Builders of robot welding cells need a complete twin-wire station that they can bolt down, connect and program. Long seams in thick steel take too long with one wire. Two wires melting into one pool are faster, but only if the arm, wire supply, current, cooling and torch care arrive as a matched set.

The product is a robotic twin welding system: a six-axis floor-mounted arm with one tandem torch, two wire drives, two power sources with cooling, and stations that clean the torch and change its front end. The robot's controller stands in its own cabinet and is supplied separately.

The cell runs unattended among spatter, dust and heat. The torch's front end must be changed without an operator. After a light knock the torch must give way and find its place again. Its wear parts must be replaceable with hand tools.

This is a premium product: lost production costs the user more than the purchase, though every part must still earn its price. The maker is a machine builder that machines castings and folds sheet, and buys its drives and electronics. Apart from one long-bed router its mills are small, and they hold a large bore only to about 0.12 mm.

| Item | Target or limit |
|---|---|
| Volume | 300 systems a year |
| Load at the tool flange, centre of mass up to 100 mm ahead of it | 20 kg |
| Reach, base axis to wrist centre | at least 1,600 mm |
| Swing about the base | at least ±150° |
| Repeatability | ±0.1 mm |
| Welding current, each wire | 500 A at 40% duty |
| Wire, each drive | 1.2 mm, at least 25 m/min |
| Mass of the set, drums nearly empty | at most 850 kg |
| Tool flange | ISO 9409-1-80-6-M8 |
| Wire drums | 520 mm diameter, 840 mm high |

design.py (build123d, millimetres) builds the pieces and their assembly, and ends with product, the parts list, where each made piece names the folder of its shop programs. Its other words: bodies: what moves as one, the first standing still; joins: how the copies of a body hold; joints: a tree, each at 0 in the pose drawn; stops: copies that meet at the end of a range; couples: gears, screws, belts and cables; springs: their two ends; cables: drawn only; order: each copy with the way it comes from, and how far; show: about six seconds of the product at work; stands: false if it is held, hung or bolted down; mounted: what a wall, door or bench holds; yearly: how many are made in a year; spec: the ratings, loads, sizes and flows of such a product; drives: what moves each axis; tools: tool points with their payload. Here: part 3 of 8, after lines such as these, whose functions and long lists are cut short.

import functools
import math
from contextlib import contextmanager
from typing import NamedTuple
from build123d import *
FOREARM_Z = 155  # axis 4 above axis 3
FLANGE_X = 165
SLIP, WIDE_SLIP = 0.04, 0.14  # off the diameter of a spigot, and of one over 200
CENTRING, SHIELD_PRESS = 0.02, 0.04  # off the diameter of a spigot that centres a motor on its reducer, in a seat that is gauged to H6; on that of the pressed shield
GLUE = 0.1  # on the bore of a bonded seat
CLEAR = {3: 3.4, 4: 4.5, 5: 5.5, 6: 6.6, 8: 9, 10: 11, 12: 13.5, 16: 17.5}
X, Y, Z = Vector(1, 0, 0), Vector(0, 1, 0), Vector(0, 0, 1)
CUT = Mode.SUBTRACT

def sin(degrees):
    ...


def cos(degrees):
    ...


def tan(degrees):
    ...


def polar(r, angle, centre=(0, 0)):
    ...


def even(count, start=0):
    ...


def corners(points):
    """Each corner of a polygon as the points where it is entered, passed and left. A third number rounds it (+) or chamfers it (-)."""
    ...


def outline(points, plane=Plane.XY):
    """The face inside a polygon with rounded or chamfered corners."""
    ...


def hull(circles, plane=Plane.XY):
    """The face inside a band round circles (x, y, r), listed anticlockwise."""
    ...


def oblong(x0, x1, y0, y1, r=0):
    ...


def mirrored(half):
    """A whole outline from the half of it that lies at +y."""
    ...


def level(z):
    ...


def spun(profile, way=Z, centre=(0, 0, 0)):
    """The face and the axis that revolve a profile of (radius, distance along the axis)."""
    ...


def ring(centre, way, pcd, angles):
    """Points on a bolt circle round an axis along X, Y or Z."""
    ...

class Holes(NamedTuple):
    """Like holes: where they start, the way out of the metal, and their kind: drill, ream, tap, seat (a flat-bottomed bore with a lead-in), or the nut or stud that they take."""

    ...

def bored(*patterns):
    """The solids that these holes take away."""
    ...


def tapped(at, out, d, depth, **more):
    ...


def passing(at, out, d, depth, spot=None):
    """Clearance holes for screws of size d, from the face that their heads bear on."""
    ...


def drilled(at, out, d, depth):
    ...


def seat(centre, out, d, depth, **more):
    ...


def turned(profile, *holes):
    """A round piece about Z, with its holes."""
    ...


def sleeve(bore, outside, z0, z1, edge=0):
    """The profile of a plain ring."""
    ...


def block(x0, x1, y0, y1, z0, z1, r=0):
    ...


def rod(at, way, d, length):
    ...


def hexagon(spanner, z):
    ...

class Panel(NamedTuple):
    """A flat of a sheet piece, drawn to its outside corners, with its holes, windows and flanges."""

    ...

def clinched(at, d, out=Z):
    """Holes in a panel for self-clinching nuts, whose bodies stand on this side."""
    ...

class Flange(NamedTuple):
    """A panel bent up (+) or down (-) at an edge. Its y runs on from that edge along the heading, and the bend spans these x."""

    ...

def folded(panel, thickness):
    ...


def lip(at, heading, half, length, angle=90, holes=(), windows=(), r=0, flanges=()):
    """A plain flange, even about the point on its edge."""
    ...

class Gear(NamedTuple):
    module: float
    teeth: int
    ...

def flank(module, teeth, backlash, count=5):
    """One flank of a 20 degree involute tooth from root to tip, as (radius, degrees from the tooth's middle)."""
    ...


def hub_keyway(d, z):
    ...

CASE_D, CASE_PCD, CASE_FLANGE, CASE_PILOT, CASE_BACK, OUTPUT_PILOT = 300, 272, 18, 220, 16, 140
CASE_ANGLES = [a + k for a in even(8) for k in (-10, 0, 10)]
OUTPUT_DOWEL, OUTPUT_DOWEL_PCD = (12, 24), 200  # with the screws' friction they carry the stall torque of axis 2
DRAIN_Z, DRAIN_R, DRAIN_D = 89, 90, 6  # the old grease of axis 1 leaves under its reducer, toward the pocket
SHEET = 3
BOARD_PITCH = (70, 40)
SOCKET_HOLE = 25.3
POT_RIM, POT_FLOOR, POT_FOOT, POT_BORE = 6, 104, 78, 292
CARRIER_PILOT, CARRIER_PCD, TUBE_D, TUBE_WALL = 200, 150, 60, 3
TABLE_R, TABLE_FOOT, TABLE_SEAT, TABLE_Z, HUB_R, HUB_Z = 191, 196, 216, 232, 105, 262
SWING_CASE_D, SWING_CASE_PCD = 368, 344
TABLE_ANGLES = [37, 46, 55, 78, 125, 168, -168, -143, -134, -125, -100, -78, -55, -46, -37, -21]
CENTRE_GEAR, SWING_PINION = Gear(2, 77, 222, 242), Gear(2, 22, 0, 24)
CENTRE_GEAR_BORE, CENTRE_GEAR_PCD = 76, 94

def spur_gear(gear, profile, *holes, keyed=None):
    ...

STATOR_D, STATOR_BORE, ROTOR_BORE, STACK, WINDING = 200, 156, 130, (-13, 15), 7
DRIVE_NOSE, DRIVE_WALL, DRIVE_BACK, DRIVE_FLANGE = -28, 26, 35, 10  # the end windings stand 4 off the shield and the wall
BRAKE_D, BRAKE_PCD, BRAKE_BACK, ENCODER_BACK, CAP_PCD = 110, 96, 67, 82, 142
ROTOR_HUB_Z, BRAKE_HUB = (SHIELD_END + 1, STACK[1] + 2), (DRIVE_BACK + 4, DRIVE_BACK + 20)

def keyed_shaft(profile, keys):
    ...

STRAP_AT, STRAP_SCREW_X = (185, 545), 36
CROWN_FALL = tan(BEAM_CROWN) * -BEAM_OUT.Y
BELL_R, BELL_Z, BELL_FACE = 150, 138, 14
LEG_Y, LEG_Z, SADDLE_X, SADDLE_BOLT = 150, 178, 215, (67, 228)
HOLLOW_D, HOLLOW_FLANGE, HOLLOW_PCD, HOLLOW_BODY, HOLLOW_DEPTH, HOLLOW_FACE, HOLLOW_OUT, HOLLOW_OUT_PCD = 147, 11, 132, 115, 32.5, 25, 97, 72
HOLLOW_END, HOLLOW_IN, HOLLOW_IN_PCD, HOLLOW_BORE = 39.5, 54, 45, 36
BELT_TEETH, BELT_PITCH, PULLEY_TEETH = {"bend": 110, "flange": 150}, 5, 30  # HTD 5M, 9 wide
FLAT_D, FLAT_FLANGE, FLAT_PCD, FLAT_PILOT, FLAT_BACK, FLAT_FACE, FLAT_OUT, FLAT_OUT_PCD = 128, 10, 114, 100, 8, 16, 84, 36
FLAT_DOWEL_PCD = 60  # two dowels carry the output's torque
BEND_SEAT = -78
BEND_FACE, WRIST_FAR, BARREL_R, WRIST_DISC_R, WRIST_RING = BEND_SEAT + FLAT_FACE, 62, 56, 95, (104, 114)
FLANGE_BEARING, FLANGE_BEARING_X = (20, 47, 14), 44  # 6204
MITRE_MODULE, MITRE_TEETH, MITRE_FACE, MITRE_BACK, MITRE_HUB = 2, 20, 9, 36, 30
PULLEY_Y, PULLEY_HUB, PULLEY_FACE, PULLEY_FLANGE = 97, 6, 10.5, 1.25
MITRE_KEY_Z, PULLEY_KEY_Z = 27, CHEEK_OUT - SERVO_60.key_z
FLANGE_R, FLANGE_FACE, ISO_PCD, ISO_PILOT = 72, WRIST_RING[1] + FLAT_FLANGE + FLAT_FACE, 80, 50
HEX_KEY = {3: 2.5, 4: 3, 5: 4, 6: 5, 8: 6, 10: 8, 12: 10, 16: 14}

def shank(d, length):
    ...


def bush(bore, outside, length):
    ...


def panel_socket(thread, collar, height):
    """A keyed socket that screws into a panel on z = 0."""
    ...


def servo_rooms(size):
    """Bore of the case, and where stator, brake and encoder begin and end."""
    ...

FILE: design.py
@functools.cache
def servo_brake(size):
    bore, z = servo_rooms(size)
    return turned(sleeve(size.shaft + 0.2, bore, z[2], z[3], 1))


@functools.cache
def servo_encoder(size):
    z = servo_rooms(size)[1]
    return turned(sleeve(size.shaft + 0.2, 0.6 * size.side, z[4], z[5], 0.5))


def make_shoulder_stator():
    r0, r1, z0, z1 = STATOR_BORE / 2, STATOR_D / 2, *STACK
    return turned([(r0, z0), (r0 + 2, z0), (r0 + 2, z0 - WINDING + 1, 2), (r1 - 4, z0 - WINDING + 1, 2), (r1 - 4, z0), (r1, z0), (r1, z1), (r1 - 4, z1), (r1 - 4, z1 + WINDING, 2), (r0 + 2, z1 + WINDING, 2), (r0 + 2, z1), (r0, z1)])


def make_shoulder_magnets():
    return turned(sleeve(ROTOR_BORE, STATOR_BORE - 2, STACK[0] + 4, STACK[1], 0.5))


BRAKE_BOLTS = passing(ring((0, 0, BRAKE_BACK - 7), Z, BRAKE_PCD, even(3, 90)), Z, 5, BRAKE_BACK - 7 - DRIVE_BACK, (10, 7))
BRAKE_ENCODER_THREADS = tapped(ring((0, 0, BRAKE_BACK), Z, 40, even(2, 90)), Z, 3, 6)


def make_brake_magnet():
    return turned([(21, DRIVE_BACK), (BRAKE_D / 2, DRIVE_BACK), (BRAKE_D / 2, BRAKE_BACK, -1), (10.5, BRAKE_BACK), (10.5, BRAKE_HUB[1] + 0.2), (42, BRAKE_HUB[1] + 0.2), (42, BRAKE_HUB[0] - 0.2), (21, BRAKE_HUB[0] - 0.2)], BRAKE_BOLTS, BRAKE_ENCODER_THREADS)


def make_brake_disc():
    with BuildPart() as disc:
        revolve(*spun(sleeve(20, 82, *BRAKE_HUB, 0.5)))
        extrude(hub_keyway(20, BRAKE_HUB[0]), BRAKE_HUB[1] - BRAKE_HUB[0], mode=CUT)
    return disc.part

ENCODER_BOLTS = passing(ring((0, 0, BRAKE_BACK + 6), Z, 40, even(2, 90)), Z, 3, 6, (6.5, 10))


def make_shoulder_encoder():
    return turned(sleeve(10.2, 50, BRAKE_BACK, ENCODER_BACK, 0.5), ENCODER_BOLTS)


CASE_BOLTS = passing(ring((0, 0, CASE_FLANGE), Z, CASE_PCD, CASE_ANGLES), Z, 8, CASE_FLANGE)
CASE_O_RING = (232, 3)
PIN_R, CRANK_PCD, ECCENTRIC = 96, 120, 1.5


def cycloid_levels(size):
    """Where the rear bearing, the two discs and the front bearing begin, and where that ends."""
    return -CASE_BACK + 4, 4, 4 + (size.face - 44) / 2, size.face - 40, size.face - 22


def cycloid_threads(size):
    return tapped(ring((0, 0, size.face), Z, size.pcd, size.angles), Z, 10, 18)


def cycloid_dowels(size):
    return Holes(ring((0, 0, size.face), Z, OUTPUT_DOWEL_PCD, size.dowels), Z, "ream", OUTPUT_DOWEL[0], 13)


def cycloid_case(size):
    z, groove = cycloid_levels(size), sum(CASE_O_RING) / 2
    return turned([
        (101, -CASE_BACK), ((CASE_PILOT - CENTRING) / 2, -CASE_BACK, -1), ((CASE_PILOT - CENTRING) / 2, 0), (groove - 2, 0), (groove - 2, 2.3), (groove + 2, 2.3), (groove + 2, 0), (CASE_D / 2, 0), (CASE_D / 2, CASE_FLANGE, -1), (size.body / 2, CASE_FLANGE), (size.body / 2, size.face - 2, -1),
        (116.1, size.face - 2), (116.1, z[4]), (108, z[4]), (108, z[3]), (PIN_R, z[3]), (PIN_R, z[1]), (101, z[1]),
    ], CASE_BOLTS)


def cycloid_carrier(size):
    z = cycloid_levels(size)
    with BuildPart() as carrier:
        revolve(*spun([(16.05, z[0] - 4), (88, z[0] - 4), (88, z[1]), (16.05, z[1])]))
        revolve(*spun([(16.05, z[3]), (95, z[3]), (95, z[4] + 0.1), (116, z[4] + 0.1), (116, size.face), ((OUTPUT_PILOT - SLIP) / 2, size.face), ((OUTPUT_PILOT - SLIP) / 2, size.face + 6, -1), (55, size.face + 6), (55, z[4] + 4), (0, z[4] + 4), (0, z[4] - 4), (16.05, z[4] - 4)]))
        add([rod(p, Z, d, z[3] - z[1]) for d, start in ((30, 0), (40, 60)) for p in ring((0, 0, z[1]), Z, CRANK_PCD, even(3, start))])  # cranks and posts
        add(bored(cycloid_threads(size), cycloid_dowels(size)), mode=CUT)
    return carrier.part


def cycloid_discs(size):
    z = cycloid_levels(size)
    with BuildPart() as discs:
        for x, low, high in ((-ECCENTRIC, z[1], z[2]), (ECCENTRIC, z[2], z[3])):
            add(rod((x, 0, low), Z, 2 * (PIN_R - ECCENTRIC) - 1, high - low))
        add(bored(seat((0, 0, z[3]), Z, 40, z[3] - z[1]), *(drilled(ring((0, 0, z[3]), Z, CRANK_PCD, even(3, start)), Z, d, z[3] - z[1]) for d, start in ((30, 0), (46, 60)))), mode=CUT)
    return discs.part


def cycloid_bearing(size):
    z = cycloid_levels(size)
    return turned(sleeve(190.1, 216, z[3], z[4], 1))


def cycloid_input(size):
    z = cycloid_levels(size)
    with BuildPart() as gear:
        revolve(*spun([((size.shaft + SLIP) / 2, -size.socket, -0.5), (16, -size.socket, -1), (16, z[4] - 4.1, -1), (0, z[4] - 4.1), (0, size.bore - size.socket), ((size.shaft + SLIP) / 2, size.bore - size.socket)]))
        extrude(hub_keyway(size.shaft, -size.socket), size.bore, mode=CUT)
    return gear.part


SWING_CARRIER_THREADS = tapped(ring((0, 0, POT_FLOOR - 4), Z, CARRIER_PCD, even(12)), -Z, 12, 20)
SWING_CASE_THREADS = tapped(ring((0, 0, TABLE_SEAT), Z, SWING_CASE_PCD, TABLE_ANGLES), Z, 10, 18, through=True)
SWING_INPUT_THREADS = tapped(ring((0, 0, CENTRE_GEAR.z0), Z, CENTRE_GEAR_PCD, even(6)), Z, 6, 10)
SWING_DISCS, SWING_POSTS = (134, 178), even(6, 30)
SWING_GREASE_WAYS = drilled(ring((0, 0, TABLE_SEAT), Z, 2 * DRAIN_R, even(6)), Z, 12, TABLE_SEAT - SWING_DISCS[0] + 4)  # from the gears' room down through the reducer
SWING_OUTLET = drilled([Vector(DRAIN_R, 0, SWING_DISCS[0])], Z, DRAIN_D, SWING_DISCS[0] - POT_FLOOR + 4)


def make_swing_reducer_carrier():
    with BuildPart() as carrier:
        revolve(*spun([(34, POT_FLOOR - 4), ((CARRIER_PILOT - SLIP) / 2, POT_FLOOR - 4, -0.5), ((CARRIER_PILOT - SLIP) / 2, POT_FLOOR + 1), (120, POT_FLOOR + 1), (120, 116), (108, 116), (108, SWING_DISCS[0]), (41, SWING_DISCS[0]), (41, 124), (34, 124)]))
        revolve(*spun(sleeve(80.1, 216, SWING_DISCS[1], 202)))
        add([rod(p, Z, 40, SWING_DISCS[1] - SWING_DISCS[0]) for p in ring((0, 0, SWING_DISCS[0]), Z, CARRIER_PCD, SWING_POSTS)])
        for pattern in (SWING_CARRIER_THREADS, SWING_GREASE_WAYS, SWING_OUTLET):
            add(bored(pattern), mode=CUT)
    return carrier.part


def make_swing_reducer_case():
    return turned([(120.1, 110), (142, 110, -1), (142, 198), ((SWING_CASE_D - WIDE_SLIP) / 2, 198), ((SWING_CASE_D - WIDE_SLIP) / 2, TABLE_SEAT, -1), (53.1, TABLE_SEAT), (53.1, TABLE_SEAT - 6), (120.1, TABLE_SEAT - 6), (120.1, SWING_DISCS[1]), (114, SWING_DISCS[1]), (114, SWING_DISCS[0]), (120.1, SWING_DISCS[0])], SWING_CASE_THREADS, SWING_GREASE_WAYS)


@functools.cache
def make_swing_reducer_bearing():
    return turned(sleeve(216.1, 240.2, 0, 17.9, 1))


def make_swing_reducer_discs():
    return turned(sleeve(90, 224, *SWING_DISCS), drilled(ring((0, 0, SWING_DISCS[1]), Z, CARRIER_PCD, SWING_POSTS), Z, 40, SWING_DISCS[1] - SWING_DISCS[0]), SWING_GREASE_WAYS)


def make_swing_reducer_input():
    top = CENTRE_GEAR.z0
    return turned([(32, 124.1), (40, 124.1), (40, SWING_DISCS[0] + 0.1), (44.9, SWING_DISCS[0] + 0.1), (44.9, SWING_DISCS[1] - 0.1), (40, SWING_DISCS[1] - 0.1), (40, 202.1), (53, 202.1), (53, top), ((CENTRE_GEAR_BORE - SLIP) / 2, top), ((CENTRE_GEAR_BORE - SLIP) / 2, top + 10, -0.5), (32, top + 10)], SWING_INPUT_THREADS)


HOLLOW_BOLTS = passing(ring((0, 0, HOLLOW_FLANGE), Z, HOLLOW_PCD, even(12)), Z, 5, HOLLOW_FLANGE)
HOLLOW_OUT_THREADS = tapped(ring((0, 0, HOLLOW_FACE), Z, HOLLOW_OUT_PCD, even(12)), Z, 5, 11)
HOLLOW_IN_THREADS = tapped(ring((0, 0, -HOLLOW_END), Z, HOLLOW_IN_PCD, even(6)), -Z, 4, 8)


def make_roll_reducer_spline():
    body, bore = (HOLLOW_BODY - SLIP) / 2, HOLLOW_OUT / 2 + 0.03
    return turned([(HOLLOW_IN / 2 + 0.03, -HOLLOW_DEPTH), (body, -HOLLOW_DEPTH, -1), (body, 0), (HOLLOW_D / 2, 0), (HOLLOW_D / 2, HOLLOW_FLANGE, -0.5), (60, HOLLOW_FLANGE), (60, 20, -0.5), (bore, 20), (bore, 14), (53, 14), (53, 4), (41, 4), (41, -26), (HOLLOW_IN / 2 + 0.03, -26)], HOLLOW_BOLTS)


def make_roll_reducer_cup():
    out = (HOLLOW_OUT - SLIP) / 2
    return turned([(15, 6), (39, 6), (39, -24), (40.5, -24), (40.5, 4.05), (52.95, 4.05), (52.95, 13.95), (out, 13.95), (out, HOLLOW_FACE, -0.5), (15, HOLLOW_FACE)], HOLLOW_OUT_THREADS)


def make_roll_reducer_generator():
    return turned([(HOLLOW_BORE / 2, -HOLLOW_END), (HOLLOW_IN / 2, -HOLLOW_END), (HOLLOW_IN / 2, -25.9), (38.8, -25.9), (38.8, -12), (22, -12), (22, 5.9), (HOLLOW_BORE / 2, 5.9)], HOLLOW_IN_THREADS)


FLAT_TOP = FLAT_FLANGE + FLAT_FACE
FLAT_BOLTS = drilled(ring((0, 0, FLAT_FLANGE), Z, FLAT_PCD, even(12, 15)), Z, CLEAR[5], FLAT_FLANGE)
FLAT_OUT_THREADS = tapped(ring((0, 0, FLAT_TOP), Z, FLAT_OUT_PCD, even(8, 22.5)), Z, 6, 10)
FLAT_OUT_DOWELS = Holes(ring((0, 0, FLAT_TOP), Z, FLAT_DOWEL_PCD, even(2)), Z, "ream", 6, 10)


@functools.cache
def make_wrist_reducer_spline():
    pilot, bore, front_end = (FLAT_PILOT - SLIP) / 2, FLAT_OUT / 2 + 0.03, FLAT_FLANGE + FLAT_BACK
    return turned([(10.04, -FLAT_BACK), (pilot, -FLAT_BACK, -0.5), (pilot, 0), (FLAT_D / 2, 0, -0.5), (FLAT_D / 2, FLAT_FLANGE, -0.5), (pilot, FLAT_FLANGE), (pilot, front_end, -0.5), (bore, front_end), (bore, 15), (46, 15), (46, 9), (41, 9), (41, -4), (10.04, -4)], FLAT_BOLTS)


@functools.cache
def make_wrist_reducer_cup():
    out = (FLAT_OUT - SLIP) / 2
    return turned([(0, 10), (39, 10), (39, -3), (40.5, -3), (40.5, 9.05), (45.95, 9.05), (45.95, 14.95), (out, 14.95), (out, FLAT_TOP, -0.5), (0, FLAT_TOP)], FLAT_OUT_THREADS, FLAT_OUT_DOWELS)


def wave_generator(stem, key_z):
    return keyed_shaft([*stem, (10, -3.9), (38.8, -3.9), (38.8, 7), (12, 7), (12, 9.9), (0, 9.9)], [(14, key_z)])


BEND_UNIT_Y = BEND_SEAT - FLAT_FLANGE


def make_bend_reducer_generator():
    return wave_generator([(0, -115 - BEND_UNIT_Y), (7, -115 - BEND_UNIT_Y, -0.5), (7, -PULLEY_Y - BEND_UNIT_Y), (10, -PULLEY_Y - BEND_UNIT_Y)], -PULLEY_KEY_Z - BEND_UNIT_Y)


def make_flange_reducer_generator():
    x, shoulder = WRIST_RING[1], FLANGE_BEARING_X + FLANGE_BEARING[2]
    return wave_generator([(0, 15 - x), (7, 15 - x, -0.5), (7, MITRE_BACK - x), (10, MITRE_BACK - x, -0.5), (10, shoulder - x), (13, shoulder - x), (13, -FLAT_BACK - 1), (10, -FLAT_BACK - 1)], MITRE_KEY_Z - x)


@functools.cache
def make_mitre_gear():
    """The apex of its cones is the origin."""
    r, virtual = MITRE_MODULE * MITRE_TEETH / 2, MITRE_TEETH / cos(45)
    cone, inner = r / cos(45), 1 - MITRE_FACE * cos(45) / r
    points = flank(MITRE_MODULE, virtual, 0.2)[-5:]
    points = [(cone - 1.25 * MITRE_MODULE, points[0][1]), *points[1:], (cone + 2 * MITRE_MODULE, points[-1][1] - 0.5)]
    gap = [polar(radius, s * (180 / virtual - a)) for s, line in ((-1, points), (1, points[::-1])) for radius, a in line]
    back = Plane((0, 0, 2 * r), (1, 0, -1), (1, 0, 1))
    cutter = Solid.make_loft([Wire.make_polygon([back.from_local_coords((u, v, 0)) * size for u, v in gap]) for size in (0.5, 1.1)], ruled=True)
    tip, root = (r + MITRE_MODULE * cos(45), r - MITRE_MODULE * cos(45)), (r - 3, r + 3)
    with BuildPart() as gear:
        revolve(*spun([(7, root[1] * inner), (root[0] * inner, root[1] * inner), (tip[0] * inner, tip[1] * inner), tip, root, (MITRE_HUB / 2, root[1] + 1), (MITRE_HUB / 2, MITRE_BACK, -0.5), (7, MITRE_BACK)]))
        add([Rot(0, 0, a) * cutter for a in even(MITRE_TEETH, 180 / MITRE_TEETH)], mode=CUT)
        extrude(hub_keyway(14, 0), MITRE_BACK, mode=CUT)
        add(bored(MITRE_SET_SCREW), mode=CUT)
    return gear.part


MITRE_SET_SCREW = tapped([Vector(0, MITRE_HUB / 2, 30)], Y, 4, MITRE_HUB / 2 - 6, through=True)
PULLEY_R, PULLEY_HUB_R, BELT_W = PULLEY_TEETH * BELT_PITCH / 2 / math.pi, 16.5, 9
PULLEY_SET_SCREW = tapped([Vector(0, PULLEY_HUB_R, PULLEY_HUB / 2)], Y, 4, PULLEY_HUB_R - 6, through=True)
BELT_LAND, BELT_BACK, BELT_TOOTH = 0.57, 1.17, [(0.58, 1.94), (1.07, 1.6), (1.44, 0.97), (1.8, 0)]


@functools.cache
def make_pulley():
    rim, low, high = PULLEY_R - BELT_LAND, PULLEY_HUB + PULLEY_FLANGE, PULLEY_HUB + PULLEY_FLANGE + PULLEY_FACE
    groove = outline(mirrored([(rim + 0.3, 1.9), (rim - 2.16, 1.5, 1.3)]), level(low))
    with BuildPart() as pulley:
        revolve(*spun([(7, 0), (PULLEY_HUB_R, 0), (PULLEY_HUB_R, PULLEY_HUB), (25.5, PULLEY_HUB), (25.5, low), (rim, low), (rim, high), (25.5, high), (25.5, high + PULLEY_FLANGE), (7, high + PULLEY_FLANGE)]))
        extrude([Rot(0, 0, a) * groove for a in even(PULLEY_TEETH)], PULLEY_FACE, dir=Z, mode=CUT)
        extrude(hub_keyway(14, 0), high + PULLEY_FLANGE, mode=CUT)
        add(bored(PULLEY_SET_SCREW), mode=CUT)
    return pulley.part


def timing_belt(teeth):
    """It lies round two like pulleys, at the origin and on +x."""
    span, wrap = (teeth - PULLEY_TEETH) * BELT_PITCH / 2, PULLEY_TEETH * BELT_PITCH / 2

    def point(s, depth):
        r, turns, s = PULLEY_R - BELT_LAND - depth, *divmod(s, span + wrap)
        x, y = (s, r) if s < span else polar(r, 90 - (s - span) / wrap * 180, (span, 0))
        return (span - x, -y) if turns % 2 else (x, y)

    tooth = [(-u, depth) for u, depth in BELT_TOOTH[::-1]] + BELT_TOOTH
    with BuildPart() as belt:
        extrude(hull([(0, 0, PULLEY_R + BELT_BACK), (span, 0, PULLEY_R + BELT_BACK)]), BELT_W / 2, both=True)
        extrude(Face(Wire.make_polygon([point((k + 0.5) * BELT_PITCH + u, depth) for k in range(teeth) for u, depth in tooth])), BELT_W, both=True, mode=CUT)
    return belt.part


# ---------------------------------------------------------------- circuit boards
BOARD_T, STANDOFF = 1.6, 10
BOARD_HOLES = drilled([(x / 2, y / 2, BOARD_T) for x in (-BOARD_PITCH[0], BOARD_PITCH[0]) for y in (-BOARD_PITCH[1], BOARD_PITCH[1])], Z, 3.2, BOARD_T)
CELL_AT = [(-12, y) for y in (12, -12)]
CELL_PEGS = drilled([(x + peg, y, BOARD_T) for x, y in CELL_AT for peg in (10.4, 27.4)], Z, 3.2, BOARD_T)
BATTERY_BOARD = Panel(oblong(-40, 40, -30, 30), [BOARD_HOLES, CELL_PEGS])
FEEDER_BOARD = Panel(oblong(-44, 44, -34, 34), [BOARD_HOLES])


def make_battery_board():
    return folded(BATTERY_BOARD, BOARD_T)


def make_feeder_board():
    return folded(FEEDER_BOARD, BOARD_T)


# ---------------------------------------------------------------- straps and feeder platform
STRAP_W, STRAP_T, STRAP_HALF, STRAP_OUT, STRAP_FOOT, STRAP_R = 20, 3, 64, 70, 26, 12  # to the strip's middle
STRAP_SEATS = [(Vector(s * STRAP_SCREW_X, 0, -STRAP_SCREW_X * CROWN_FALL), Vector(s * CROWN_FALL, 0, 1).normalized()) for s in (-1, 1)]  # its feet lie on the arm's crown
STRAP_HOLES = [passing([at + out * STRAP_T], out, 6, STRAP_T) for at, out in STRAP_SEATS]
STRAP_DRIVER_WAYS = [drilled([at + out * (STRAP_OUT + 2 * STRAP_T)], out, 11, 3 * STRAP_T) for at, out in STRAP_SEATS]
PLATE_T, PLATE_EDGE = 15, -145  # of the feeder plate
BUNDLE_D, BUNDLE_SQUEEZE = 54, 4  # the clamp presses the bundle's sleeve on to the plate
CLAMP_HALF, CLAMP_OUT, CLAMP_FOOT, CLAMP_X = 30, BUNDLE_D - BUNDLE_SQUEEZE + STRAP_T / 2, 80, 458
CLAMP_Y = PLATE_EDGE - STRAP_T / 2 + CLAMP_HALF
CLAMP_LEG_HOLE = passing([Vector(-CLAMP_HALF - STRAP_T / 2, 0, -PLATE_T / 2)], -X, 6, STRAP_T)
CLAMP_HOLES = passing([(x, 0, STRAP_T) for x in (CLAMP_FOOT - 26, CLAMP_FOOT - 8)], Z, 6, STRAP_T)


def strip_line(path, plane=Plane.XZ):
    """The middle of a strip along a path of (x, z, bend radius)."""
    turns, edges = corners(path), []
    for (_, _, leave), (enter, middle, on) in zip(turns, turns[1:]):
        edges += [Edge.make_line(leave, enter), *([Edge.make_three_point_arc(enter, middle, on)] if middle is not None else [])]
    return plane * Wire(edges)


def bent_strip(path, *holes):
    line = strip_line(path)
    with BuildPart() as strip:
        sweep(outline(oblong(-STRAP_W / 2, STRAP_W / 2, -STRAP_T / 2, STRAP_T / 2), Plane(line @ 0, Y, line % 0)), line)
        add(bored(*holes), mode=CUT)
    return strip.part


STRAP_PATH = [(s * x, STRAP_T / 2 + (z or -x * CROWN_FALL), r) for s in (-1, 1) for x, z, r in ((STRAP_FOOT, 0, 0), (STRAP_HALF, 0, STRAP_R), (STRAP_HALF, STRAP_OUT, 2 * STRAP_R))[::-s]]
CLAMP_PATH = [(CLAMP_FOOT, STRAP_T / 2, 0), (CLAMP_HALF, STRAP_T / 2, STRAP_R), (CLAMP_HALF, CLAMP_OUT, 2 * STRAP_R), (-CLAMP_HALF, CLAMP_OUT, 2 * STRAP_R), (-CLAMP_HALF, -PLATE_T, 0)]


@functools.cache
def make_strap():
    return bent_strip(STRAP_PATH, *STRAP_HOLES, *STRAP_DRIVER_WAYS)


def make_bundle_clamp():
    return bent_strip(CLAMP_PATH, CLAMP_HOLES, CLAMP_LEG_HOLE)


PLATFORM_T, PLATFORM_Z, LEG_W, LEG_FOOT, SADDLE_W, SADDLE_FOOT = 5, 290, 25, 162, 164, 186
PLATFORM_REAR, PLATFORM_FRONT = BELL_FACE + 2, SADDLE_X + PLATFORM_T
PLATFORM_BOLTS = passing([(x, y, 0) for x in (125, 185) for y in (-60, 60)], -Z, 8, PLATFORM_T)
LEG_BOLT = passing([(0, PLATFORM_Z - LEG_Z, PLATFORM_T)], Z, 8, PLATFORM_T)
SADDLE_BOLTS = passing([(s * SADDLE_BOLT[0], PLATFORM_Z - SADDLE_BOLT[1], PLATFORM_T) for s in (-1, 1)], Z, 8, PLATFORM_T)
SADDLE_ARCH = oblong(-87, 87, PLATFORM_Z - FOREARM_Z - 87, PLATFORM_Z - FOREARM_Z + 90, 86.5)
PLATFORM = Panel(
    mirrored([(PLATFORM_REAR, LEG_Y + LEG_W / 2), (48, LEG_Y + LEG_W / 2, 10), (100, SADDLE_W / 2, 20), (PLATFORM_FRONT, SADDLE_W / 2)]),
    [PLATFORM_BOLTS],
    flanges=[
        lip((PLATFORM_FRONT, 0), 0, SADDLE_W / 2, PLATFORM_Z - SADDLE_FOOT - 6, -90, [SADDLE_BOLTS], [SADDLE_ARCH]),
        *(lip((PLATFORM_REAR, s * LEG_Y), 180, LEG_W / 2, PLATFORM_Z - LEG_FOOT, -90, [LEG_BOLT], r=3) for s in (-1, 1)),
    ],
)


def make_platform():
    return folded(PLATFORM, PLATFORM_T)


# ---------------------------------------------------------------- dual wire feeder, in the frame of the elbow
PAD_T, HOOD_T = 10, 1.5
FEEDER_Z = PLATFORM_Z + PLATE_T + PAD_T
FEEDER_REAR, FEEDER_FRONT, FEEDER_TOP, FEEDER_Y, HOOD_EAVE = 98, 305, 573, (-90, 168), 3
HOOD_NEAR, HOOD_FAR = [(70, 147), (20, 119)], [(90, 123), (12, 137)]  # bend and leg
FLOOR_Y, FLOOR_WINDOW = (-132, 100), oblong(175, 260, -75, 85, 8)  # the window keeps the floor off the live lower drive
WASHER_FLANGE, WASHER_HOLE = (16, 2), 9  # shoulder washers insulate the feeder's screws
FEEDER_BOLTS = [(x, y) for x in (FEEDER_REAR + 18, FEEDER_FRONT - 30) for y in (-112, 82)]
FEEDER_PLATE = Panel(
    [(FEEDER_REAR + 4, PLATE_EDGE, 2), (470, PLATE_EDGE, 2), (470, -10, 2), (FEEDER_FRONT + 10, -10, 10), (FEEDER_FRONT + 10, 110, 5), (FEEDER_REAR + 4, 110, 5)],
    [tapped([(p[0], p[1], PLATE_T) for p in PLATFORM_BOLTS.at], Z, 8, PLATE_T, through=True), tapped([(x, y, PLATE_T) for x, y in FEEDER_BOLTS] + [(CLAMP_X, CLAMP_Y + p[0], PLATE_T) for p in CLAMP_HOLES.at], Z, 6, PLATE_T, through=True)],
)
PLATE_EDGE_THREAD = tapped([Vector(CLAMP_X, PLATE_EDGE, PLATE_T / 2)], -Y, 6, 11)
FEEDER_PAD = Panel(oblong(FEEDER_REAR, FEEDER_FRONT, -140, 137, 3), [passing([(x, y, PAD_T) for x, y in FEEDER_BOLTS], Z, 6, PAD_T)])


def make_feeder_plate():
    with BuildPart() as plate:
        add(folded(FEEDER_PLATE, PLATE_T))
        add(bored(PLATE_EDGE_THREAD), mode=CUT)
    return plate.part


def make_feeder_pad():
    return folded(FEEDER_PAD, PAD_T)


def hood_side(legs, s, less):
    """The corners (Y, Z) of one side of the hood from its top down, so far inside its skin."""
    corner, heading, points = (FEEDER_Y[s > 0], FEEDER_TOP), 0, []
    for bend, leg in legs:
        inward = heading + bend / 2
        points.append((corner[0] - s * less * sin(inward) / cos(bend / 2), corner[1] - less * cos(inward) / cos(bend / 2)))
        heading += bend
        corner = (corner[0] + s * leg * cos(heading), corner[1] - leg * sin(heading))
    foot = FEEDER_Z + 3 * SHEET
    return [*points, (corner[0] - s * (less + (foot - corner[1]) * cos(heading)) / sin(heading), foot)]


def feeder_wall(s, holes, windows=()):
    """An end wall, bent up from the floor toward +X (1) or -X (-1), with its lip under the hood."""
    near, far, top = hood_side(HOOD_NEAR, -1, HOOD_T + 0.3), hood_side(HOOD_FAR, 1, HOOD_T + 0.3), FEEDER_TOP - HOOD_T - FEEDER_Z
    section = [(FLOOR_Y[0], FEEDER_Z), (FLOOR_Y[0], near[2][1]), near[2], near[1], (near[0][0] + 1, top + FEEDER_Z, 3), (far[0][0], top + FEEDER_Z, 3), far[1], far[2], (FLOOR_Y[1], far[2][1]), (FLOOR_Y[1], FEEDER_Z)]
    flat = lambda points: [(-s * y, z - FEEDER_Z, *r) for y, z, *r in points]
    nuts = clinched([(-s * (y - HOOD_MIDDLE), HOOD_SCREW_IN) for y in HOOD_SCREW_Y], 4)
    wall = Panel(flat(section), [h._replace(at=[p[:2] for p in flat(h.at)]) for h in holes], [flat(w) for w in windows], [lip((-s * HOOD_MIDDLE, top), 90, 105, 24, 90, [nuts], r=3)])
    return Flange((FEEDER_FRONT if s > 0 else FEEDER_REAR, 0), 90 - 90 * s, tuple(sorted(-s * y for y in FLOOR_Y)), 90, wall)


WIRE_AT = [(-32, 483), (-76, 378)]  # lead and trail wire: Y, Z
FRAME, FRAME_T, FRAME_BOSS = (-62, 80, -52, 52), 8, (-10, 36, -46, 10)
FRAME_SCREWS, FRAME_EAR, RIM_SCREW = [(y, z) for y in (-53, 71) for z in (-44, 44)], (14.5, 2), (-53, 0)
POCKET_AT, POCKET_SCREWS = (24, 556), (-18, 18)
LEAD_SOCKET, TRAIL_SOCKET = (75, 355), (10, 372)  # welding current, in the front and the rear wall
STOP_SOCKET = (25, 440)  # in the rear wall: the collision switch's way to the robot
DATA_SOCKETS, MEDIA_SOCKETS = [(130, 425), (105, 480)], [(35, 395), (60, 405), (100, 520), (130, 520)]  # bus, torch; gas and coolant in, gas and coolant out
HOOD_MIDDLE, HOOD_SCREW_Y, HOOD_SCREW_IN = sum(FEEDER_Y) / 2, (30,), 15
FEEDER_BOARD_AT, VALVE_AT, VALVE_SCREWS = (95, 505), (85, 385), (-10, 10)
FRONT_HOLES = [
    clinched([(y + dy, z + dz) for y, z in WIRE_AT for dy, dz in FRAME_SCREWS], 5), clinched([*((y + RIM_SCREW[0], z + RIM_SCREW[1]) for y, z in WIRE_AT), *((POCKET_AT[0] + y, POCKET_AT[1]) for y in POCKET_SCREWS)], 4),
    drilled([LEAD_SOCKET, *DATA_SOCKETS], Z, SOCKET_HOLE, SHEET), drilled(MEDIA_SOCKETS, Z, 12.3, SHEET),
]
FRONT_WINDOWS = [oblong(y + FRAME_BOSS[0] - 1, y + FRAME_BOSS[1] + 1, z + FRAME_BOSS[2] - 1, z + FRAME_BOSS[3] + 1, 4) for y, z in WIRE_AT]
BOARD_POSTS = passing([(FEEDER_BOARD_AT[0] + p[0], FEEDER_BOARD_AT[1] + p[1]) for p in BOARD_HOLES.at], Z, 3, SHEET)
REAR_HOLES = [drilled(WIRE_AT, Z, 20.3, SHEET), drilled([TRAIL_SOCKET, STOP_SOCKET], Z, SOCKET_HOLE, SHEET), BOARD_POSTS, passing([(VALVE_AT[0] + y, VALVE_AT[1]) for y in VALVE_SCREWS], Z, 4, SHEET)]
FLOOR_BOLTS = [drilled([(x, y, SHEET) for x, y in pair], Z, WASHER_HOLE, SHEET) for pair in (FEEDER_BOLTS[:2], FEEDER_BOLTS[2:])]
FLOOR_JOINT = FEEDER_REAR + 32
CHASSIS = Panel(oblong(FLOOR_JOINT + 1, FEEDER_FRONT, *FLOOR_Y), [FLOOR_BOLTS[1]], [FLOOR_WINDOW], flanges=[feeder_wall(1, FRONT_HOLES, FRONT_WINDOWS)])
REAR_WALL = Panel(oblong(FEEDER_REAR, FLOOR_JOINT, *FLOOR_Y), [FLOOR_BOLTS[0]], flanges=[feeder_wall(-1, REAR_HOLES)])
HOOD_X, HOOD_HALF = (FEEDER_REAR + FEEDER_FRONT) / 2, (FEEDER_FRONT - FEEDER_REAR) / 2 + HOOD_EAVE
HOOD_HOLES = passing([(x, y, HOOD_T) for x in (FEEDER_REAR + HOOD_SCREW_IN, FEEDER_FRONT - HOOD_SCREW_IN) for y in HOOD_SCREW_Y], Z, 4, HOOD_T)
HOOD = Panel(
    oblong(HOOD_X - HOOD_HALF, HOOD_X + HOOD_HALF, *FEEDER_Y),
    [HOOD_HOLES],
    flanges=[lip((HOOD_X, y), heading, HOOD_HALF, upper, -first, flanges=[lip((0, upper), 90, HOOD_HALF, lower, -second)]) for y, heading, ((first, upper), (second, lower)) in zip(FEEDER_Y, (-90, 90), (HOOD_NEAR, HOOD_FAR))],
)


@functools.cache
def make_shoulder_washer():
    r, (flange, thick) = (WASHER_HOLE - 0.2) / 2, WASHER_FLANGE
    return turned([(3.1, 0.2 - SHEET), (r, 0.2 - SHEET), (r, 0), (flange / 2, 0), (flange / 2, thick), (3.1, thick)])


@functools.cache
def make_thumb_screw():
    return turned([*shank(4, 8), (4, 0), (4, 6), (8, 6), (8, 9.5, -0.5), (0, 9.5)])


@functools.cache
def make_screw_cap():
    """Its peg sticks in the socket of a live screw's head."""
    with BuildPart() as cap:
        revolve(*spun([(0, 0), (4.8, 0), (4.8, 2, 1), (0, 2)]))
        extrude(hexagon(HEX_KEY[5] + 0.04, 0), -2.5)
    return cap.part


def make_feeder_chassis():
    return folded(CHASSIS, SHEET)


def make_feeder_rear_wall():
    return folded(REAR_WALL, SHEET)


def make_feeder_hood():
    return folded(HOOD, HOOD_T)


# On the front wall: x runs along Y, y upward, z forward. The frames insulate the wire drives
SOCKET_SCREWS = ring((0, 0, FRAME_T - 3), Z, 56, even(3, 90))
FRAME_HOLES, FRAME_RIM_HOLE = passing([(y, z, FRAME_T + FRAME_EAR[1]) for y, z in FRAME_SCREWS], Z, 5, FRAME_T + FRAME_EAR[1]), passing([(*RIM_SCREW, FRAME_T)], Z, 4, FRAME_T)
DRIVE_Y, DRIVE_T, DRIVE_END = 14, 20, -8
FRAME_INSERTS = Holes(SOCKET_SCREWS, Z, "drill", 5, FRAME_T - 3 - DRIVE_END, True)
FRAME_DRIVE_BOLTS = passing([(DRIVE_Y + DRIVE_T / 2, z, 0) for z in (-38, -4)], Z, 5, -DRIVE_END)
FRAME_WALL = 3


def within(sizes, x, y, r, z):
    """The face so far inside an oblong."""
    return outline(oblong(sizes[0] + x, sizes[1] - x, sizes[2] + y, sizes[3] - y, r), level(z))


@functools.cache
def frame_skin():
    with BuildPart() as skin:
        extrude(within(FRAME, 0, 0, 9, 0), FRAME_T, taper=1)
        extrude(within(FRAME, 17, 12, 6, FRAME_T), -3, taper=1, mode=CUT)
        extrude(within(FRAME_BOSS, 0, 0, 4, 0), DRIVE_END, taper=1)
        for at in FRAME_SCREWS:
            revolve(*spun([(0, FRAME_T - 3), (FRAME_EAR[0] / 2, FRAME_T - 3), (FRAME_EAR[0] / 2 - 0.2, FRAME_T + FRAME_EAR[1], 1), (0, FRAME_T + FRAME_EAR[1])], Z, (*at, 0)))
        for at in FRAME_DRIVE_BOLTS.at:
            revolve(*spun([(0, 0), (4.9, 0), (5.1, FRAME_T), (0, FRAME_T)], Z, at), mode=CUT)
    return skin.part


@functools.cache
def make_socket_frame():
    floor = FRAME_T - 3 - FRAME_WALL
    with BuildPart() as room:  # cored from behind
        extrude(within(FRAME, FRAME_WALL, FRAME_WALL, 6, 0), FRAME_T - FRAME_WALL, taper=1)
        extrude(within(FRAME, 17 - FRAME_WALL, 12 - FRAME_WALL, 9, floor), FRAME_T, taper=-1, mode=CUT)
        extrude(within(FRAME_BOSS, 0, 0, 4, 0), FRAME_T, taper=-1, mode=CUT)
        extrude(within(FRAME_BOSS, FRAME_WALL, FRAME_WALL, 1.5, DRIVE_END), floor - DRIVE_END, taper=1)
        for points, r in ((FRAME_HOLES.at, 6.5), (FRAME_RIM_HOLE.at, 5), (FRAME_INSERTS.at, 5), (FRAME_DRIVE_BOLTS.at, 6.8), ([(0, 0)], 10)):
            for x, y, *_ in points:
                revolve(*spun([(0, DRIVE_END), (r - 0.15, DRIVE_END), (r + 0.15, FRAME_T), (0, FRAME_T)], Z, (x, y, 0)), mode=CUT)
    with BuildPart() as frame:
        add(frame_skin())
        add(room.part, mode=CUT)
        add(bored(FRAME_RIM_HOLE, FRAME_DRIVE_BOLTS), mode=CUT)
        for x, y, top in FRAME_HOLES.at:
            revolve(*spun([(0, 0), (FRAME_HOLES.d / 2 + 0.1, 0), (FRAME_HOLES.d / 2, top), (0, top)], Z, (x, y, 0)), mode=CUT)
        for (x, y, top), d in ((Vector(0, 0, FRAME_T - 3), 14.4), *((at, FRAME_INSERTS.d) for at in FRAME_INSERTS.at)):
            revolve(*spun([(0, DRIVE_END), (d / 2 + 0.12, DRIVE_END), (d / 2, top - 3), (d / 2, top), (0, top)], Z, (x, y, 0)), mode=CUT)
    return frame.part


POCKET_HOLES = passing([(x, 0, 3) for x in POCKET_SCREWS], Z, 4, 3)


def make_grip_pocket():
    with BuildPart() as pocket:
        add(block(-30, 30, -14, 14, 0, 22, 3))
        add(block(-27, 27, -11, 11, 3, 22, 1), mode=CUT)
        add(bored(POCKET_HOLES), mode=CUT)
    return pocket.part


SOCKET_BOLTS = passing([p + Z * 6 for p in SOCKET_SCREWS], Z, 4, 6)
SOCKET_FACE, SOCKET_THREAD, STEM_D = FRAME_T + 3, (36, 1.5, 14), 14


@functools.cache
def make_torch_socket():
    d, _, length = SOCKET_THREAD
    return turned([(1, -48), (3, -48), ((STEM_D - SLIP) / 2, -36), ((STEM_D - SLIP) / 2, FRAME_T - 3), (35, FRAME_T - 3), (35, SOCKET_FACE, -1), (d / 2, SOCKET_FACE), (d / 2, SOCKET_FACE + length, -1), (1, SOCKET_FACE + length)], SOCKET_BOLTS)

# The current reaches each torch socket by a strap of 70 mm2 with a lug at both ends; one screw shuts the clamp on the socket's stem and holds the lug
STRAP_D, LUG_PALM, LUG_BARREL, LUG_L = 16, (22, 4.5), (11.5, 16.5), 42  # tubular lug 70-8: width and thickness, bore and outside, length from its eye
STEM_CLAMP_Z, STEM_CLAMP_X, STEM_SLIT, STEM_SCREW_Y = (-30, -14), (-6, 11), 3, -20
STEM_CLAMP = [(STEM_CLAMP_X[1], -30, 2), (STEM_CLAMP_X[1], 11, 11), (-11, 11, 11), (-11, -4, 4), (STEM_CLAMP_X[0], -9, 4), (STEM_CLAMP_X[0], -30, 1)]
STEM_BORE = Holes([Vector(0, 0, STEM_CLAMP_Z[1])], Z, "ream", STEM_D, STEM_CLAMP_Z[1] - STEM_CLAMP_Z[0], True)
STEM_BOLT = passing([Vector(STEM_CLAMP_X[0], STEM_SCREW_Y, sum(STEM_CLAMP_Z) / 2)], -X, 8, -STEM_CLAMP_X[0] - STEM_SLIT / 2)
STEM_THREAD = tapped([Vector(STEM_CLAMP_X[1], STEM_SCREW_Y, sum(STEM_CLAMP_Z) / 2)], X, 8, STEM_CLAMP_X[1] - STEM_SLIT / 2, through=True)
SOCKET_TERMINAL = tapped([Vector(0, 0, -12)], -Z, 8, 14)


@functools.cache
def make_stem_clamp():
    with BuildPart() as clamp:
        extrude(outline(STEM_CLAMP, level(STEM_CLAMP_Z[0])), STEM_BORE.depth)
        add(block(-STEM_SLIT / 2, STEM_SLIT / 2, STEM_CLAMP[0][1], 0, *STEM_CLAMP_Z), mode=CUT)
        add(bored(STEM_BORE, STEM_BOLT, STEM_THREAD), mode=CUT)
    return clamp.part


@functools.cache
def make_cable_lug():
    """Its palm lies on z = 0, and its barrel runs toward +x."""
    (wide, thick), (bore, outside) = LUG_PALM, LUG_BARREL
    with BuildPart() as lug:
        extrude(outline([(-10, -wide / 2, 9), (14, -wide / 2), (22, -4), (22, 4), (14, wide / 2), (-10, wide / 2, 9)]), thick)
        add(rod((16, 0, outside / 2 - 0.2), X, outside, LUG_L - 16))
        add([rod((20, 0, outside / 2 - 0.2), X, bore, LUG_L), rod((0, 0, 0), Z, 8.4, thick)], mode=CUT)
    return lug.part


@functools.cache
def make_current_socket():
    with BuildPart() as socket:
        add(panel_socket(25, 34, 20))
        add(bored(SOCKET_TERMINAL), mode=CUT)
    return socket.part


@functools.cache
def make_hose_pack_plug():
    d, _, length = SOCKET_THREAD
    return turned([(d / 2, 0), (23.5, 0, -1), (23.5, 22), (25, 26), (25, 104), (30, 106), (30, 128, -1), (28, 128), (28, 118), (3, 118), (3, length + 1), (d / 2, length + 1)])


@functools.cache
def make_wire_inlet():
    return turned([(1, -74), (3, -74), (6, -60), (6, -12), (10, -12), (10, 0), (14, 0), (14, 6, -1), (9, 6), (9, 28, -1), (5.2, 28), (5.2, 12), (1, 12)])


VALVE_THREADS = tapped([Vector(x, 0, 0) for x in VALVE_SCREWS], -Z, 4, 8)


def make_gas_valve():
    with BuildPart() as valve:
        add(block(-16, 16, -12, 12, 0, 26, 2))
        add(block(-13, 13, 12, 46, 2, 26, 4))  # its coil
        add([rod((s * 16, 0, 16), X * s, 10, 14) for s in (-1, 1)])
        add([rod((-30, 0, 16), X, 4, 60), *bored(VALVE_THREADS)], mode=CUT)
    return valve.part


# A wire drive. x runs along the wire from the front wall, y downward, z toward the motor
FEED_ROLL, FEED_PINION = Gear(1, 38, 9, 13.5), Gear(1, 22, 9, 13.5)  # the hob runs out between the teeth and the roll
ROLL_D, ROLL_LENGTH, ROLL_SPREAD, PINION_X = 37.9, 19.8, 24, -85
ROLL_GROOVE, ROLL_BUSH = 1, (8.04, 11, 16)  # depth of the 60 degree V: wire of 1.2 lies on its flanks and lifts the pressure roll by 0.3
ROLL_Y = FEED_ROLL.module * FEED_ROLL.teeth / 2
PINION_Y = ROLL_Y + math.sqrt((FEED_ROLL.module * (FEED_ROLL.teeth + FEED_PINION.teeth) / 2) ** 2 - ROLL_SPREAD**2)
ROLLS_X = (PINION_X - ROLL_SPREAD, PINION_X + ROLL_SPREAD)
LEVER_T, LEVER_ROLL, LEVER_SPRING, LEVER_END, LEDGE = 12, 36, 53, 59, -6  # each pressure roll has a lever of its own; these from its pivot
LEVER_WAYS = (1, -1)
PIVOTS_X = [x - s * LEVER_ROLL for x, s in zip(ROLLS_X, LEVER_WAYS)]
SPRINGS_X = [x + s * LEVER_SPRING for x, s in zip(PIVOTS_X, LEVER_WAYS)]
DRIVE_BACK_Y, LEVER_BACK, LEVER_MIDDLE = DRIVE_Y + DRIVE_T, DRIVE_Y + LEVER_T, DRIVE_Y + LEVER_T / 2
FEED_MOTOR_PCD, FEED_MOTOR_BOSS, FEED_SHAFT = 35, 22, (8, 38)
# The drive is live. A disc, four bushes and a pinion of laminate keep the motor off it
MOTOR_DISC, DISC_SPIGOT, MOTOR_BUSH, BUSH_FLANGE, BUSH_WELL = (46, 5), (20, 3), (4.2, 6, 14), (11.8, 2), (12, 9)
FEED_MOTOR_Y = DRIVE_BACK_Y + MOTOR_DISC[1]
DRIVE_PLATE = [(DRIVE_END, -31, 6), (DRIVE_END, 46), (-50, 46, 8), (-62, PINION_Y + 21, 8), (-108, PINION_Y + 21, 8), (-157, 20, 8), (-157, -31, 6), (-133, -31, 6), (-133, LEDGE, 8), (-37, LEDGE, 8), (-37, -31, 6)]
PLATE_ROLL_THREADS = tapped([Vector(x, ROLL_Y, DRIVE_Y) for x in ROLLS_X], -Z, 6, DRIVE_T, through=True)
PLATE_PIVOT_THREADS = tapped([Vector(x, -ROLL_Y, LEVER_BACK) for x in PIVOTS_X], -Z, 6, DRIVE_T - LEVER_T, through=True)
PLATE_MOTOR_SEAT = seat((PINION_X, PINION_Y, DRIVE_Y), -Z, DISC_SPIGOT[0], DRIVE_T, through=True)
PLATE_MOTOR_BOLTS = Holes(ring((PINION_X, PINION_Y, DRIVE_Y + BUSH_WELL[1]), Z, FEED_MOTOR_PCD, even(4, 45)), -Z, "drill", MOTOR_BUSH[1] + 0.2, DRIVE_T - BUSH_WELL[1], True, BUSH_WELL)
PLATE_END_THREADS = tapped([Vector(DRIVE_END, -p[1], p[0]) for p in FRAME_DRIVE_BOLTS.at], X, 5, 11)
PLATE_TENSION_THREADS = tapped([Vector(x, LEDGE, LEVER_MIDDLE) for x in SPRINGS_X], -Y, 5, 16)
DRIVE_PLATE_HOLES = [PLATE_ROLL_THREADS, PLATE_PIVOT_THREADS, PLATE_MOTOR_SEAT, PLATE_MOTOR_BOLTS, PLATE_END_THREADS, PLATE_TENSION_THREADS]
LEVER_TOP, LEVER_HALF, SPRING_FITTED = -28, (LEVER_T - 0.1) / 2, 22  # the lever has x = 0 at its pivot and z = 0 in its middle
LEVER = [(LEVER_END, LEDGE), (LEVER_END, LEVER_TOP, 2), (-9, LEVER_TOP, 8), (-9, LEDGE - 4, 8), (40, LEDGE - 4, 6), (46, LEDGE)]
LEVER_EYE = Holes([Vector(0, -ROLL_Y, LEVER_HALF)], Z, "ream", 8.03, 2 * LEVER_HALF, True)
LEVER_ROLL_THREAD = tapped([Vector(LEVER_ROLL, -ROLL_Y, LEVER_HALF)], Z, 6, 2 * LEVER_HALF, through=True)
LEVER_SCREW_WAY = drilled([Vector(LEVER_SPRING, LEVER_TOP, 0)], -Y, 6.5, LEDGE - LEVER_TOP)
LEVER_HOLES = [LEVER_EYE, LEVER_ROLL_THREAD, LEVER_SCREW_WAY]
ROLL_END = DRIVE_Y - 0.1
FEED_ROLL_BLANK = [
    (ROLL_BUSH[1] / 2, ROLL_END - ROLL_LENGTH, -0.3), (ROLL_D / 2, ROLL_END - ROLL_LENGTH, -0.5), (ROLL_D / 2, 2), (16.5, 2), (16.5, FEED_ROLL.z0),
    (FEED_ROLL.tip / 2, FEED_ROLL.z0), (FEED_ROLL.tip / 2, FEED_ROLL.z1), (8, FEED_ROLL.z1), (8, ROLL_END), (ROLL_BUSH[1] / 2, ROLL_END, -0.3),
]
ROLL_VEE = [(ROLL_D / 2, -ROLL_GROOVE * tan(30)), (ROLL_D / 2 - ROLL_GROOVE, 0), (ROLL_D / 2, ROLL_GROOVE * tan(30))]
GUIDE_D, GUIDE_PEG = 16, (6, 8)  # the guide leads the wire from one pair of rolls to the next
WIRE_GUIDE = [(0, -4), (GUIDE_D / 2, -4, -0.5), (GUIDE_D / 2, 4, -0.5), (5, 4), (5, DRIVE_Y), (GUIDE_PEG[0] / 2 + 0.015, DRIVE_Y), (GUIDE_PEG[0] / 2 + 0.015, DRIVE_Y + GUIDE_PEG[1], -0.5), (0, DRIVE_Y + GUIDE_PEG[1])]
GUIDE_WAY = drilled([Vector(-GUIDE_D / 2, 0, 0)], -X, 2.5, GUIDE_D)
PLATE_GUIDE_SEAT = Holes([Vector(PINION_X, 0, DRIVE_Y)], -Z, "ream", GUIDE_PEG[0], DRIVE_T, True)
PINION_END = FEED_MOTOR_Y - FEED_SHAFT[1]
FEED_PINION_BLANK = [(4.01, PINION_END, -0.3), (9, PINION_END, -0.5), (9, FEED_PINION.z0), (FEED_PINION.tip / 2, FEED_PINION.z0), (FEED_PINION.tip / 2, FEED_PINION.z1), (4.01, FEED_PINION.z1, -0.3)]
FEED_PINION_SCREW = tapped([Vector(9, 0, PINION_END + 4)], X, 4, 5.6, through=True)
MOTOR_INSULATOR = [
    (6, -DISC_SPIGOT[1]), ((DISC_SPIGOT[0] - SLIP) / 2, -DISC_SPIGOT[1], -0.5), ((DISC_SPIGOT[0] - SLIP) / 2, 0), (MOTOR_DISC[0] / 2, 0), (MOTOR_DISC[0] / 2, MOTOR_DISC[1], -0.5),
    (FEED_MOTOR_BOSS / 2, MOTOR_DISC[1], -0.3), (FEED_MOTOR_BOSS / 2, MOTOR_DISC[1] - 2.7), (6, MOTOR_DISC[1] - 2.7),
]
MOTOR_INSULATOR_HOLES = drilled(ring((0, 0, MOTOR_DISC[1]), Z, FEED_MOTOR_PCD, even(4, 45)), Z, PLATE_MOTOR_BOLTS.d, MOTOR_DISC[1])


@functools.cache
def make_drive_plate():
    with BuildPart() as plate:
        extrude(outline(DRIVE_PLATE, level(DRIVE_Y)), DRIVE_T)
        add(block(-170, 0, -40, LEDGE, DRIVE_Y, LEVER_BACK), mode=CUT)
        add(bored(*DRIVE_PLATE_HOLES, PLATE_GUIDE_SEAT), mode=CUT)
    return plate.part


@functools.cache
def make_pressure_lever():
    with BuildPart() as lever:
        extrude(outline(LEVER), LEVER_HALF, both=True)
        add(bored(*LEVER_HOLES), mode=CUT)
    return lever.part


@functools.cache
def make_feed_roll():
    return spur_gear(FEED_ROLL, [*FEED_ROLL_BLANK[:2], *ROLL_VEE, *FEED_ROLL_BLANK[2:]])


@functools.cache
def make_wire_guide():
    return turned(WIRE_GUIDE, GUIDE_WAY)


@functools.cache
def make_feed_pinion():
    return spur_gear(FEED_PINION, FEED_PINION_BLANK, FEED_PINION_SCREW)


@functools.cache
def make_motor_insulator():
    return turned(MOTOR_INSULATOR, MOTOR_INSULATOR_HOLES)


@functools.cache
def make_motor_bush():
    (bore, outside, length), (flange, thick) = MOTOR_BUSH, BUSH_FLANGE
    return turned([(bore / 2, -length), (outside / 2, -length), (outside / 2, 0), (flange / 2, 0), (flange / 2, thick), (bore / 2, thick)])


@functools.cache
def make_pressure_spring():
    return bush(5.4, 8.6, SPRING_FITTED)


FEED_MOTOR_THREADS = tapped(ring((0, 0, 0), Z, FEED_MOTOR_PCD, even(4, 45)), -Z, 4, 8)


@functools.cache
def make_feed_motor():
    way, boss = FEED_SHAFT[0] / 2 + 0.04, (FEED_MOTOR_BOSS - SLIP) / 2
    return turned([(way, -2.5), (boss, -2.5, -0.5), (boss, 0), (21, 0, -0.4), (21, 42), (20, 42), (20, 44), (21, 44), (21, 100, -1), (18, 100), (18, 114, 2), (0, 114), (0, 20), (8, 20), (8, 10), (way, 10)], FEED_MOTOR_THREADS)


@functools.cache
def make_feed_motor_shaft():
    d, reach = FEED_SHAFT
    with BuildPart() as shaft:
        revolve(*spun([(0, -reach), (d / 2, -reach, -0.4), (d / 2, 10.1), (7.9, 10.1), (7.9, 19.9), (0, 19.9)]))
        add(block(d / 2 - 1, d, -d, d, -reach, 9 - reach), mode=CUT)
    return shaft.part


# ---------------------------------------------------------------- magnetic collision mount: z runs along axis 6 from the wrist centre
MOUNT_R, MOUNT_FACE, SUPPORT_R, SUPPORT_FACE, BELLOWS_Z = 51, 197, 54, 206, 175
MAGNET_T, MAGNET_PCD = 8, 48
MAGNETS = {15: ring((0, 0, MOUNT_FACE), Z, MAGNET_PCD, even(8)), 30: [Vector(0, 0, MOUNT_FACE)]}  # by diameter; they let go at about 32 N m
MOUNT_BASE = [(0, FLANGE_X - 4), ((ISO_PILOT - SLIP) / 2, FLANGE_X - 4, -0.5), ((ISO_PILOT - SLIP) / 2, FLANGE_X), (MOUNT_R, FLANGE_X, -0.5), (MOUNT_R, BELLOWS_Z), (MOUNT_R - 2.5, BELLOWS_Z), (MOUNT_R - 2.5, MOUNT_FACE, -0.5), (0, MOUNT_FACE)]
MOUNT_BOLTS = passing(ring((0, 0, FLANGE_X + 18), Z, ISO_PCD, even(6, 30)), Z, 8, 18, (14, MOUNT_FACE - FLANGE_X - 18))
MOUNT_DOWEL = Holes(ring((0, 0, FLANGE_X), Z, ISO_PCD, [0]), -Z, "ream", 8, 9)
MOUNT_MAGNETS = {d: Holes(at, Z, "seat", d + GLUE, MAGNET_T) for d, at in MAGNETS.items()}
MOUNT_PINS = Holes(ring((0, 0, MOUNT_FACE), Z, ISO_PCD, even(3)), Z, "ream", 6, 8)
MOUNT_HOLES = [MOUNT_BOLTS, MOUNT_DOWEL, *MOUNT_MAGNETS.values(), MOUNT_PINS]
BRACKET_W, BRACKET_BOLT_Z = 36, 6
SUPPORT = sleeve(0, 2 * SUPPORT_R, MOUNT_FACE, SUPPORT_FACE, 1)
SUPPORT_PIN_SEATS = Holes(MOUNT_PINS.at, -Z, "drill", 6.1, 4)
SUPPORT_THREADS = tapped([Vector(s * BRACKET_W / 4, BRACKET_BOLT_Z, SUPPORT_FACE) for s in (-1, 1)], Z, 8, SUPPORT_FACE - MOUNT_FACE, through=True)
SWITCH_Y, SWITCH_BODY, SWITCH_PLUG = -10, (10, 9), 44  # near the axis, so that a knock from any side lifts the plunger; it lies under the bracket, and its plug beside it
SUPPORT_SWITCH = tapped([Vector(0, SWITCH_Y, SUPPORT_FACE)], Z, 8, SUPPORT_FACE - MOUNT_FACE, through=True, pitch=1)
SUPPORT_HOLES = [SUPPORT_PIN_SEATS, SUPPORT_THREADS, SUPPORT_SWITCH]


def make_mount_base():
    return turned(MOUNT_BASE, *MOUNT_HOLES)


@functools.cache
def make_locating_pin():
    """Its short land takes the torque, and its nose lets the support tip off and find its way back."""
    return turned([(0, -MOUNT_PINS.depth), (3.012, -MOUNT_PINS.depth, -0.5), (3.012, 0.6), (1.8, 2.6), (0, 2.6)])


def make_support_flange():
    return turned(SUPPORT, *SUPPORT_HOLES)


def make_bellows():
    folds = [(MOUNT_R + (1.5 if k % 2 else -0.8), BELLOWS_Z + k * (MOUNT_FACE - BELLOWS_Z) / 10) for k in range(11)]
    return turned([(MOUNT_R - 2.5, BELLOWS_Z), *folds, (MOUNT_R - 2.5, MOUNT_FACE)])
